We need a flanged ball screw nut for the people who build CNC routers, small mills and printers. They buy a standard rolled screw and want a nut that turns its rotation into axis travel. The screw is 16 x 5 to ISO 3408: one start, right hand, 16 mm outside, 13.4 mm at the root, with a groove for 3.175 mm balls on a 16.6 mm circle. The nut has to drop into the usual DIN 69051-5 form B housing: 28 H7 bore, flange 48 mm across and 10 mm thick with flats 40 mm apart, six M5 screws on a 38 mm circle tightened to 6 N m. The grease line is M6, in the flange's rim, 22.5 degrees from a middle screw. The nut slides into the bore, so nothing may stick out past the barrel.

Axes are short, so keep the nut under 47 mm long and 200 g. Rails take the side loads. Thrust averages 1.5 kN and we want 500 km of travel at that; a crash can put 10 kN on it at standstill, either way. Top speed is 2,500 rpm. End play must stay under 0.05 mm. It works from -10 to 70 C, greased by hand gun, behind a bellows that still lets stray chips through.

We sell it without the screw. It has to reach the customer with every ball in place, and he has to get it onto his screw by hand without losing any. Plan on 30,000 a year.

**Design reasoning**

**What the thrust asks for**

The screw fixes the ball size and the ball circle. I am free to choose how many balls carry, how they come back, and what they run on. With contact at 45 degrees, thrust divides by the number of loaded balls and by sin 45.

Two cases size the nut: 1.5 kN for 500 km, which is 100 million turns at 5 mm each, and 10 kN at standstill. I estimate that three closed circuits rate at 13.2 kN static and 7.65 kN dynamic. Static rating follows the number of balls, so two circuits give 13.2 x 2/3 = 8.8 kN, short of the crash load. Three it is.

The end play decides between a single nut and a preloaded pair. A second barrel would add about 32 mm and some 70 g, which breaks both limits. Since 0.05 mm is allowed, a single nut with balls picked by size should do.

**Bringing the balls back inside a 28 mm bore**

The raceway, with a grease groove at its bottom, reaches 20 mm across. That leaves 4 mm of wall under the 27.99 mm barrel.

- An outside return tube needs a 3.4 mm bore plus its own walls, about 4.2 mm, before it has bent anywhere. It would stand out of the barrel.
- End caps need a 3.4 mm hole along the wall. At the undercut beside the flange only 3.5 mm of wall is left, so the hole would leave 0.05 mm on each side.
- A deflector in a window lifts each ball over the screw's crest and drops it one lead back. It needs height at one place only, so I take this.

Each window is 10.2 mm across. Windows in one line would have to stand three leads apart, and three of them would take 40 mm. Turned 120 degrees and moved one and a third leads each, they take 13.3 + 10.2 = 23.5 mm. The barrel offers 25 mm between the undercut and the front wiper's recess. The windows sit 17.3, 24 and 30.7 mm from the flange's back, and the three unloaded arcs balance round the axis.

**Over the crest without jamming**

The deflector's channel is S-shaped and 3.4 mm wide, with bends of 4.8 mm radius on the ball's path. It lifts the ball's centre 1.5 mm to a radius of 9.8 mm. The ball's underside is then at 8.21 mm, 0.21 mm over the crest.

Sixteen balls go in each circuit. Outside the deflector, 42.0 mm of groove holds twelve ball pitches of 3.195 mm, so 3.7 mm stays free. A seventeenth ball would leave about 0.5 mm, too little for a row that must never bind.

A ball must not meet the window's edge under load. A vee sinks into the raceway toward each window at about 6 degrees and frees the ball 43 degrees from the window's middle; the edge crosses the contact lines at about 24 to 32 degrees. This costs some capacity: 274 degrees of each turn carry, or about 34 balls in all. At 10 kN each takes 10,000 / (34 x sin 45) = 416 N.

**A raceway we can make**

The groove is a gothic arch of 1.7 mm radius, so a ball touches one flank at a time at 45 degrees. Each flank has 0.01 mm of play along the axis. The grease groove keeps the balls off the apex.

The usual route is a carburised and quenched body with the groove ground afterwards. Quenching distorts, so grinding is not optional there, and we have no thread grinder. I choose 31CrMoV9, tempered, with the groove and lead-ins turned to size, then nitrided about 0.5 mm deep to around 62 HRC. Nitriding needs no quench, so the groove moves little, and a threaded lap finishes it. Barrel and seat are then ground true to the raceway.

The shape follows from this. The groove runs out into a recess at each end, the undercut gives the grinding wheel room, and all threads are cut before hardening.

**Grease in, chips out**

The M6 port passes between two bolt holes with 1.5 mm of steel on each side. Its 5 mm drilling stops 1.25 mm short of the rear wiper's recess. A 1.8 mm hole, set 1.5 mm toward the barrel, goes on behind the recess into the raceway.

A rubbing seal would keep out more but would add drag at every speed. I use an acetal ring at each end with a helical lip standing in the screw's groove, 0.25 mm clear. The lip must be in step with the raceway, so the ring is wound in along a master screw and locked by a cup point set screw. The front set screw is M3 x 2.5 and ends 0.39 mm under the barrel's surface. The rear one is M3 x 5, in the flange's flat.

**Travelling without a screw**

A plain round tube at root size would hold the balls in but slide out by itself, and would need stops. A slightly oval aluminium tube, 13.5 x 13 mm, does both jobs. The balls leave a 13.425 mm circle, so the long axis springs against them by 0.075 mm. The customer holds it against the end of his screw and winds the nut across.

**Moulded, sawn and bought**

At 90,000 deflectors and 60,000 wipers a year, both are injection moulded in two-part tools. The deflector is PA6, which is tough and takes adhesive better than acetal. Its channel opens toward the screw, so the tool pulls straight. The wiper's lip is shorter than one turn, so no core has to unscrew. The shipping tube is drawn to its oval, sawn and deburred. Balls and set screws are bought.

**Order of assembly**

1. Wash the body, gauge the groove and pick the ball size.
2. Bring each deflector in through the bore, push it outward until its lugs seat in the idle groove, and bond it.
3. Grease the tracks and lay in 16 balls a circuit.
4. Wind in a master screw and check the play.
5. Wind a wiper into each end; nip up the set screws with thread locker.
6. Wind the nut off the master screw onto the shipping tube.

**Check against the brief**

- Screw, housing, flange, bolts and port: met. The 27.99 mm barrel is within 28 g6; the flange is 48 x 10 mm with flats 40 mm apart, six 5.5 mm holes on 38 mm and the M6 port 22.5 degrees from a middle one.
- Nothing outside the barrel: met. The deflectors end 1 mm below the surface, the front set screw 0.39 mm.
- Length under 47 mm: met, 42 mm.
- Mass under 200 g: met, 175 g.
- 10 kN at standstill: to be tested. The estimated rating is 13.2 kN. The undercut sees 10,000 / 258 mm² = 39 MPa. When thrust pulls on the bolts, each takes 1.7 kN against about 6 kN of preload (6 N m / (0.2 x 5 mm)).
- 500 km at 1.5 kN: to be tested. (7.65 / 1.5)³ = 133 million turns, or 663 km, if the dynamic rating holds. 500 km takes 6.96 kN, so the rating must first be worked out for the 34 loaded balls.
- 2,500 rpm: to be tested. 16 x 2,500 = 40,000, under the 50,000 usual for this kind of return.
- End play under 0.05 mm: to be tested. At nominal size, 0.02 mm in the nut and as much in a screw of the same arch make 0.04 mm, which leaves 0.01 mm for wear. A rolled screw 0.01 mm small on its ball circle uses that up, so the ball size must be set from the tolerance of the buyers' screws, which we have yet to ask for. There is no adjuster; a worn nut gets larger balls.
- -10 to 70 C: to be tested. The wiper grows about 0.11 mm over 50 degrees and has at least 0.16 mm of room, though none in line with its set screw. At -10 C it shrinks about 0.07 mm and the cup bites only 0.02 mm, so the ring may come loose; the cup needs a deeper seat.
- Greasing by hand gun: met. The M6 port leads through the 1.8 mm hole into the raceway.
- Chips: to be tested. The set screw pushes the ring about 0.1 mm aside, so the 0.25 mm gap opens to about 0.35 mm on one side. Finer dust gets in, so the bellows still matters.
- Delivery and transfer by hand: to be tested. I expect about 5 N to slide the tube.

Two weak spots in manufacture stay open. The turned groove has ridges of about 0.003 mm, and how evenly the lap takes them off the helical flanks is unproven until a lapping trial is measured. The body needs six milling set-ups on a three-axis machine, or 180,000 a year, which calls for an indexing axis. Nothing in the nut locks, so a load can drive the screw backward and the motor or its brake must hold the axis. On an upright axis the motor alone won't do, as it lets go when the power fails and the head can drop on a hand. Instructions packed with every nut, which aren't in the model yet, must therefore demand a brake there that closes without current, and rule out an upright axis that has none.

design.py (build123d, millimetres) builds the pieces and their assembly, and ends with product, the parts list, where each made piece names the folder of its shop programs. Its other words: bodies: what moves as one, the first standing still; joins: how the copies of a body hold; joints: a tree, each at 0 in the pose drawn; holds_by: the pair that keeps a setting, or hand, or load; lifted: off the floor for this move; order: each copy with the way it comes from, and how far; show: about six seconds of the product at work; stands: false if it is held, hung or bolted down; mounted: what a wall, door or bench holds; comes_out: pulls right out; tube: a soft hose that may be pinched shut; part_of: the larger machine; yearly: how many are made in a year; spec: the ratings, loads, sizes and flows of such a product.

FILE: design.py
from math import acos, atan, cos, degrees, pi, radians, sin, sqrt, tan

from build123d import *


# Ball screw 16 x 5, ISO 3408: one start, right hand
SCREW_D, LEAD = 16, 5
BALL_D, BALL_CIRCLE = 3.175, 16.6
BALLS = 16  # in one circuit, which leaves about one ball's length free
IN_BEND, AT_MOUTH = 2.93, 5.88  # where the balls that touch in the deflector lie, along the circuit from its middle

# Body, DIN 69051-5 form B. Its axis is Z, from the back of the flange; angles count from the upper flat.
LENGTH = 42
BARREL_D = 28 - 0.01  # 28 g6, into the nut housing
FLANGE_D, FLANGE_T, FLATS = 48, 10, 40
BOLT_D, BOLT_CIRCLE, BOLT_STEP = 5.5, 38, 45  # for six M5 screws
CHAMFER, EDGE_BREAK, CORNER_R = 0.5, 0.3, 0.4
NECK_W, NECK_DEPTH, RELIEF_D = 2, 0.5, 33  # undercut between barrel and seat
RELIEF_DEPTH, RELIEF_R = 0.2, 1.5  # in the seat it is shallow
RECESS_D = 22.5
RECESS_DEPTH, BORE_D = 5, 17
SINK_D, SINK_DEPTH = 19.4, 0.7  # a countersink at each end of the bore blunts the helical land
ARCH_R, CONTACT_ANGLE, BALL_PLAY = 1.7, 45, 0.01  # gothic arch raceway; play along the axis at each flank
FLANK_ANGLE, ARCH_END = 30, 77  # the arch runs between these slopes; toward the bore the flank goes on straight
GROOVE_D, GROOVE_W = 20, 0.5  # a grease groove keeps the balls off the apex
# Lead-in at each end of a circuit: degrees from the window's middle, and how far it lets a ball rise there
RAMP = ((-10, -0.4), (18, 0.4), (68, -0.4))
RAMP_W = 1.4  # its floor
PORT_D, PORT_MOUTH_D, PORT_ANGLE = 6, 6.8, 112.5  # M6 x 1 lubricating port
PORT_DEPTH, PORT_DRILL_D, PORT_DRILL_DEPTH = 10, 5, 11.5  # 8 of full thread, and the tap's lead
OIL_WAY_D, OIL_WAY_Z = 1.8, 6.5  # it passes behind the wiper's recess into the raceway
SET_SCREW_D, SET_SCREW_IN = 3, 3  # M3, ISO 4029
SET_SCREW_L, LONG_SET_SCREW_L, CUP_D = 2.5, 5, 1.4  # the short one stays under the barrel's surface
WINDOW_D, WINDOW_Z, CIRCUITS = 10.2, 24, 3

# Deflector. It keeps the body's axis, and its window looks along X.
PLUG_D = WINDOW_D - 0.15  # room for the adhesive
PLUG_TOP_R, DRAFT = 13, 0.5
MARK_D, MARK_DEPTH = 3.2, 0.2
PLUG_FOOT_R, PLUG_BASE, LUG_SPAN = 8.3, 6.2, 13.5
CHANNEL_W, CHANNEL_BEND, CHANNEL_LIFT, CHANNEL_DRAFT = 3.4, 4.8, 1.5, 5  # ball return

# Wiper, from its inner face
WIPER_D = RECESS_D - 0.25
WIPER_CHAMFER = 0.4  # clears the corner of the recess
BITE = 0.02  # the set screw's cup has just begun to cut its seat in the rim
WIPER_GAP, LIP_START = 0.25, 1.6  # gap to the screw, and where the lip begins
LIP_TURNS = 0.88  # the lip ends blunt, short of a feather edge

# The tube is slightly oval: across its width it springs against the balls, and so stays in
TUBE_W, TUBE_H, TUBE_WALL = 13.5, 13, 0.4
TUBE_L, TUBE_OUT = 55, 0.75  # it stands out behind the flange as a grip

PITCH_R = BALL_CIRCLE / 2
LEAD_ANGLE = atan(LEAD / (pi * BALL_CIRCLE))
ARCH_OFFSET = Vector(ARCH_R - BALL_D / 2, 0).rotate(Axis.Z, CONTACT_ANGLE) - Vector(0, BALL_PLAY)
NOSE_FLOOR = LENGTH - RECESS_DEPTH
RELIEF_RUN = sqrt(RELIEF_R**2 - (RELIEF_R - RELIEF_DEPTH) ** 2)
BOLT_ANGLES = [side + k * BOLT_STEP for side in (90, 270) for k in (-1, 0, 1)]
SET_SCREW_Z = (SET_SCREW_IN, LENGTH - SET_SCREW_IN)
# Angle and height of each window: a third of a turn and one and a third leads apart, the last in line with the port
WINDOWS = [(PORT_ANGLE + (k - 1) * 360 / CIRCUITS, WINDOW_Z + k * LEAD * (1 + 1 / CIRCUITS)) for k in (-1, 0, 1)]
SHIFT = LEAD / 2 * cos(LEAD_ANGLE)  # each of the channel's two bends leads a ball this far aside
SWING = acos(1 - SHIFT / CHANNEL_BEND)
HALF_CIRCUIT = (pi * PITCH_R - SHIFT * sin(LEAD_ANGLE)) / cos(LEAD_ANGLE) + CHANNEL_BEND * (SWING - sin(SWING))
HALF_ROW = [IN_BEND] + [AT_MOUTH + (HALF_CIRCUIT - AT_MOUTH) * k / (BALLS // 2 - 2) for k in range(BALLS // 2 - 2)]
BALL_PLACES = [HALF_CIRCUIT, 0] + [side * t for t in HALF_ROW for side in (1, -1)]


def raceway_angle(z):
    """The angle at which the raceway passes height z. Each window is centred on the ridge between two turns."""
    return (WINDOWS[1][0] + 360 * (z - WINDOW_Z + LEAD / 2) / LEAD) % 360


# Each wiper is wound in along a master screw, which puts its lip in step with the raceway, and is locked there
LIP_ANGLE = raceway_angle(NOSE_FLOOR + LIP_START)
WIPER_TURN = LIP_ANGLE + raceway_angle(RECESS_DEPTH - LIP_START)


def radial(angle, z, r=0):
    """A plane at radius r that looks away from the axis."""
    return Plane(Pos(0, 0, z) * Rot(0, 0, angle) * Plane.YZ.offset(r).location)


def track(t):
    """A ball's centre, t along the circuit from the deflector's middle: two bends take it one lead back, over the screw's crest."""
    slant = max(SWING - abs(t) / CHANNEL_BEND, 0)
    along = CHANNEL_BEND * (sin(SWING) - sin(slant)) + max(abs(t) - CHANNEL_BEND * SWING, 0)
    aside = SHIFT - CHANNEL_BEND * (1 - cos(slant))
    flat = Vector(along, -aside).rotate(Axis.Z, degrees(LEAD_ANGLE)) * (1 if t > 0 else -1)
    r = PITCH_R + CHANNEL_LIFT * (1 - (aside / SHIFT) ** 4)
    return Vector(r * cos(flat.X / PITCH_R), r * sin(flat.X / PITCH_R), flat.Y)


def coil(section, z, turns=1):
    """A length of the screw's helix from height z, with a section that is drawn as (radius, height)."""
    with BuildPart() as turn:
        with BuildLine():
            Helix(LEAD, turns * LEAD, PITCH_R, center=(0, 0, z))
        with BuildSketch(Plane.XZ), Locations((0, z)):
            add(section)
        sweep(is_frenet=True)
    return turn.part


def arch(slope):
    """Radius and half width of the raceway where its flank has that slope."""
    return Vector(PITCH_R, 0) - ARCH_OFFSET + Vector(0, ARCH_R).rotate(Axis.Z, -slope)


RAMP_R = arch(CONTACT_ANGLE).X + (arch(CONTACT_ANGLE).Y - RAMP_W / 2) / tan(radians(CONTACT_ANGLE))  # its floor, where it meets the arch


def raceway_section():
    """Two arcs with offset centres, which meet the ball at the contact angle."""
    low, high = arch(FLANK_ANGLE), arch(ARCH_END)
    mouth = low.Y + (low.X - PITCH_R) * tan(radians(FLANK_ANGLE))
    with BuildSketch() as section:
        with BuildLine():
            mirror(RadiusArc(low, high, ARCH_R), about=Plane.XZ)
            Polyline(low, (PITCH_R, mouth), (PITCH_R, -mouth), (low.X, -low.Y))
            Polyline(high, (GROOVE_D / 2, GROOVE_W / 2), (GROOVE_D / 2, -GROOVE_W / 2), (high.X, -high.Y))
        make_face()
    return section.sketch


def lead_in():
    """A vee that sinks into the raceway toward a window, so that the balls leave and take their load on a ramp, clear of its edge."""
    height = RAMP_R - SCREW_D / 2 + 0.5
    half = RAMP_W / 2 + height * tan(radians(CONTACT_ANGLE))
    with BuildPart() as ramp:
        for start, end in zip(RAMP, RAMP[1:]):
            for angle, rise, _ in [Vector(start) + (Vector(end) - Vector(start)) * k / 4 for k in range(5)]:
                with BuildSketch(Plane.XZ.rotated((0, 0, angle))), Locations((RAMP_R + rise, LEAD * (angle / 360 - 0.5))):
                    Polygon((0, -RAMP_W / 2), (0, RAMP_W / 2), (-height, half), (-height, -half), align=None)
            loft()
    return ramp.part


def make_body():
    barrel, flange, recess, bore, relief = BARREL_D / 2, FLANGE_D / 2, RECESS_D / 2, BORE_D / 2, RELIEF_D / 2
    neck, floor, sink = barrel - NECK_DEPTH, FLANGE_T - RELIEF_DEPTH, SINK_D / 2
    turn, ramp = coil(raceway_section(), 0).rotate(Axis.Z, raceway_angle(0)), lead_in()
    with BuildPart() as body:
        with BuildSketch(Plane.XZ) as profile:
            with BuildLine():
                outline = Polyline((relief - RELIEF_RUN, floor), (neck, floor), (neck, FLANGE_T + NECK_W - NECK_DEPTH),
                                   (barrel, FLANGE_T + NECK_W), (barrel, LENGTH), (recess, LENGTH), (recess, NOSE_FLOOR),
                                   (sink, NOSE_FLOOR), (bore, NOSE_FLOOR - SINK_DEPTH), (bore, RECESS_DEPTH + SINK_DEPTH), (sink, RECESS_DEPTH),
                                   (recess, RECESS_DEPTH), (recess, 0), (flange, 0), (flange, FLANGE_T), (relief, FLANGE_T))
                RadiusArc(outline @ 1, outline @ 0, RELIEF_R)
            make_face()
            chamfer([v for v in profile.vertices() if v.X == flange], CHAMFER)
            chamfer([v for v in profile.vertices() if v.X <= barrel and v.Y in (0, LENGTH)], EDGE_BREAK)
            fillet([v for v in profile.vertices() if v.X in (neck, recess) and v.Y in (floor, RECESS_DEPTH, NOSE_FLOOR)], CORNER_R)
        revolve(axis=Axis.Z)
        # Flats, with their edges broken
        with BuildSketch(Plane.XZ) as flats:
            Rectangle(FLATS, FLANGE_T, align=(Align.CENTER, Align.MIN))
            chamfer(flats.vertices(), EDGE_BREAK)
            Rectangle(RELIEF_D + 1, LENGTH + 1, align=(Align.CENTER, Align.MIN))
        extrude(amount=FLANGE_D, both=True, mode=Mode.INTERSECT)
        with Locations([Rot(0, 0, angle) * Pos(BOLT_CIRCLE / 2, 0, FLANGE_T) for angle in BOLT_ANGLES]):
            CounterSinkHole(BOLT_D / 2, BOLT_D / 2 + EDGE_BREAK, counter_sink_angle=90)
        # Raceway: turned to size, nitrided and lapped, as there is no thread grinder
        with Locations([(0, 0, k * LEAD) for k in range(LENGTH // LEAD)]):
            add(turn, mode=Mode.SUBTRACT)
        with Locations([Pos(0, 0, z) * Rot(0, 0, angle) * Rot(flip, 0, 0) for angle, z in WINDOWS for flip in (0, 180)]):
            add(ramp, mode=Mode.SUBTRACT)
        with BuildSketch([radial(angle, z) for angle, z in WINDOWS]):
            Circle(WINDOW_D / 2)
        extrude(amount=flange, mode=Mode.SUBTRACT)
        with BuildSketch([radial(0, z) for z in SET_SCREW_Z]):
            Circle(SET_SCREW_D / 2)
        extrude(amount=flange, mode=Mode.SUBTRACT)
        with Locations(radial(PORT_ANGLE, FLANGE_T / 2, flange)):
            CounterSinkHole(PORT_D / 2, PORT_MOUTH_D / 2, PORT_DEPTH, counter_sink_angle=90)
            Hole(PORT_DRILL_D / 2, PORT_DRILL_DEPTH)
        with Locations(radial(PORT_ANGLE, OIL_WAY_Z, flange)):
            Hole(OIL_WAY_D / 2, flange)
    return body.part


def return_channel():
    """The S-shaped way of the balls, open toward the screw."""
    with BuildPart() as channel:
        for t in [k / 2 for k in range(-15, 16)]:
            way = track(t + 0.01) - track(t - 0.01)
            with BuildSketch(Plane(track(t), x_dir=Vector(1, 0, 0).cross(way), z_dir=way)):
                with BuildLine():
                    roof = CenterArc((0, 0), CHANNEL_W / 2, CHANNEL_DRAFT, 180 - 2 * CHANNEL_DRAFT)
                    Polyline(roof @ 1, roof @ 1 + (roof % 1) * 2 * CHANNEL_LIFT, roof @ 0 - (roof % 0) * 2 * CHANNEL_LIFT, roof @ 0)
                make_face()
        loft()
    return channel.part


def deflector_blank():
    """A round plug. Its two lugs lie in the idle turns of the raceway and keep it from turning or going out."""
    lug = coil(Pos(PITCH_R, 0) * Circle(BALL_D / 2), LEAD / 2, turns=0.2)
    with BuildPart() as blank:
        add([lug, lug.rotate(Axis.X, 180)])
        with BuildSketch(Plane.YZ.offset(PLUG_BASE)):
            Circle(LUG_SPAN / 2)
        extrude(amount=PLUG_TOP_R, taper=CHANNEL_DRAFT, mode=Mode.INTERSECT)
        with BuildSketch(Plane.YZ.offset(PLUG_BASE)):
            Circle(PLUG_D / 2)
        extrude(amount=PLUG_TOP_R, taper=DRAFT)
        Cylinder(PLUG_TOP_R, LUG_SPAN, rotation=(0, 0, 180), mode=Mode.INTERSECT)
        Cylinder(PLUG_FOOT_R, LUG_SPAN, rotation=(0, 0, 180), mode=Mode.SUBTRACT)
        with Locations(Plane.YZ.offset(PLUG_TOP_R)):
            Hole(MARK_D / 2, MARK_DEPTH)
    return blank.part


def make_deflector():
    blank, channel = deflector_blank(), return_channel()
    with BuildPart() as deflector:
        add(blank)
        add(channel, mode=Mode.SUBTRACT)
    return deflector.part


def make_wiper():
    """A ring with a helical lip, which follows the screw's groove and runs out in the outer face."""
    lip = coil(Pos(PITCH_R, 0) * Circle(BALL_D / 2 - WIPER_GAP), LIP_START, LIP_TURNS).rotate(Axis.Z, LIP_ANGLE)
    with BuildPart() as wiper:
        with BuildSketch():
            Circle(WIPER_D / 2)
        extrude(amount=RECESS_DEPTH, taper=-DRAFT)
        chamfer(wiper.edges().sort_by(Axis.Z)[0], WIPER_CHAMFER)
        Hole(SCREW_D / 2 + WIPER_GAP)
        add(lip)
        split(bisect_by=Plane.XY.offset(RECESS_DEPTH), keep=Keep.BOTTOM)
    return wiper.part


def make_shipping_tube():
    with BuildPart() as tube:
        with BuildSketch():
            SlotOverall(TUBE_W, TUBE_H)
            SlotOverall(TUBE_W - 2 * TUBE_WALL, TUBE_H - 2 * TUBE_WALL, mode=Mode.SUBTRACT)
        extrude(amount=TUBE_L)
    return tube.part


def make_ball():
    with BuildPart() as ball:
        Sphere(BALL_D / 2)
    return ball.part


def make_set_screw(length=SET_SCREW_L):
    key, socket, flank = 1.5, 0.4 * length, tan(radians(30))
    with BuildPart() as screw:
        with BuildSketch(Plane.XZ), Locations((0, -length)):
            Polygon((0, CUP_D / 2 * flank), (CUP_D / 2, 0), (SET_SCREW_D / 2, (SET_SCREW_D - CUP_D) / 2 * flank),
                    (SET_SCREW_D / 2, length), (0, length), align=None)
        revolve(axis=Axis.Z)
        with BuildSketch():
            RegularPolygon(key / 2, 6, major_radius=False)
        extrude(amount=-socket, mode=Mode.SUBTRACT)
    return screw.part


def make_long_set_screw():
    return make_set_screw(LONG_SET_SCREW_L)


TILT = atan((FLATS - BARREL_D) / 2 / (LENGTH - FLANGE_T))
AXIS, UP = Vector(cos(TILT), 0, -sin(TILT)), Vector(sin(TILT), 0, cos(TILT))
NUT = Location(Plane((0, 0, FLATS / 2 * cos(TILT) + (FLANGE_T - EDGE_BREAK) * sin(TILT)), x_dir=UP, z_dir=AXIS))
SEATS = [NUT * Pos(0, 0, z) * Rot(0, 0, angle) for angle, z in WINDOWS]

if __name__ == "__main__":
    deflector, wiper, ball = make_deflector(), make_wiper(), make_ball()
    assembly = Compound(children=[
        NUT * make_body(),  # Body-1
        *[seat * deflector for seat in SEATS],  # Deflector
        *[seat * Pos(track(t)) * ball for seat in SEATS for t in BALL_PLACES],  # Ball
        NUT * Pos(0, 0, RECESS_DEPTH) * Rot(0, 0, WIPER_TURN) * Rot(180, 0, 0) * wiper,  # Wiper-1
        NUT * Pos(0, 0, NOSE_FLOOR) * wiper,  # Wiper-2
        NUT * Location(radial(0, SET_SCREW_Z[0], WIPER_D / 2 - BITE + LONG_SET_SCREW_L)) * make_long_set_screw(),  # Long set screw-1
        NUT * Location(radial(0, SET_SCREW_Z[1], WIPER_D / 2 - BITE + SET_SCREW_L)) * make_set_screw(),  # Set screw-1
        NUT * Pos(0, 0, LENGTH + TUBE_OUT - TUBE_L) * make_shipping_tube(),  # Shipping tube-1
    ])


def point(place, *xyz):
    return (place * Pos(*xyz)).position


def way_out(seat, t):
    """From a ball's place halfway to the axis, and out through the flange."""
    centre = track(t)
    return [point(seat, -centre.X / 2, -centre.Y / 2, 0) - seat.position, AXIS * -1.5 * LENGTH]


def copies(piece, count):
    return [f"{piece}-{k + 1}" for k in range(count)]


def set_screw(length):
    thread = {"male": True, "d": SET_SCREW_D, "pitch": 0.5, "from": [0, 0, 0], "to": [0, 0, -length]}
    return {"bought": f"ISO4029 M3x{length} cup point set screw", "finish": "blackened steel", "material": "steel", "threads": [thread]}


DEFLECTORS, ALL_BALLS = copies("Deflector", CIRCUITS), copies("Ball", CIRCUITS * BALLS)
SET_SCREWS = ["Set screw-1", "Long set screw-1"]

product = {
    "name": "Flanged ball screw nut 16 x 5",
    "yearly": 30000,
    "part_of": "ball screw axis of a CNC machine",
    "pieces": {
        "Body": {"folder": "body", "material": "nitriding steel 31CrMoV9", "finish": "steel"},
        "Deflector": {"folder": "deflector", "material": "PA6", "finish": "#f4603e plastic"},
        "Wiper": {"folder": "wiper", "material": "acetal (POM)", "finish": "white plastic"},
        "Shipping tube": {"folder": "shipping_tube", "material": "aluminium 6063-T6", "finish": "aluminium"},
        "Ball": {"bought": "BALL 3.175"},  # picked from sorted sizes to set the play; all drawn nominal
        "Set screw": set_screw(SET_SCREW_L),
        "Long set screw": set_screw(LONG_SET_SCREW_L),
    },
    "bodies": {"nut": ["Body-1", *DEFLECTORS, *ALL_BALLS, *copies("Wiper", 2), *SET_SCREWS], "tube": ["Shipping tube-1"]},
    # On the set screws the glue is a thread locker, which their key can still undo
    "joins": [[name, "Body-1", "glue"] for name in DEFLECTORS + SET_SCREWS],
    # As the machine's screw is wound in, it pushes the tube out and takes its place under the balls.
    "joints": [{"name": "transfer", "type": "slide", "on": "nut", "moves": "tube", "at": NUT.position, "axis": AXIS,
                "range": [0, TUBE_L - TUBE_OUT], "comes_out": True, "lifted": True, "holds_by": ["Ball-17", "Shipping tube-1"]}],
    "order": [
        {"put": ["Body-1"]},
        *[{"put": [name], "path": [SEATS[k].x_axis.direction * -PLUG_FOOT_R, AXIS * (LENGTH + k * PLUG_D)]} for k, name in enumerate(DEFLECTORS)],
        # Grease keeps the balls in their tracks until the master screw is in; it isn't drawn
        *[{"put": [name], "path": way_out(SEATS[k // BALLS], BALL_PLACES[k % BALLS])} for k, name in enumerate(ALL_BALLS)],
        # The wipers are fitted and locked on the master screw, which then hands the nut over to the tube; it isn't drawn
        {"put": ["Wiper-1"], "from": -AXIS, "travel": 20},
        {"put": ["Wiper-2"], "from": AXIS, "travel": 10},
        {"put": SET_SCREWS, "from": UP, "travel": 15},
        {"put": ["Shipping tube-1"], "from": -AXIS, "travel": TUBE_L},
    ],
    "show": [{"move": {"transfer": (TUBE_L - TUBE_OUT) / 2}, "seconds": 3}, {"move": {"transfer": 0}, "seconds": 3}],
    "stands": False,
    "mounted": ["Body-1"],  # by the machine's six bolts; as sold it lies loose
    "spec": {
        "size": [None, FLANGE_D, None],
        "grams": 175,
        "mates": [["Body-1", "ball nut 16", point(NUT, 0, 0, FLANGE_T), AXIS], ["Body-1", "M6"]],
        # The static rating, on the screw and with the tube gone. It acts either way and is shared by the balls in the raceway
        "loads": [{"on": "Body-1", "newtons": 13200, "way": AXIS, "at": point(SEATS[1], -BORE_D / 2, 0, 0)}],
        # The port is open as sold; the machine's nipple or oil line shuts it.
        "flows": [{"of": "grease", "in": point(NUT * Rot(0, 0, PORT_ANGLE), FLANGE_D / 2 - 1, 0, FLANGE_T / 2),
                   "out": point(NUT * Rot(0, 0, PORT_ANGLE), SCREW_D / 2, 0, OIL_WAY_Z), "bore": 1.5}],
    },
}
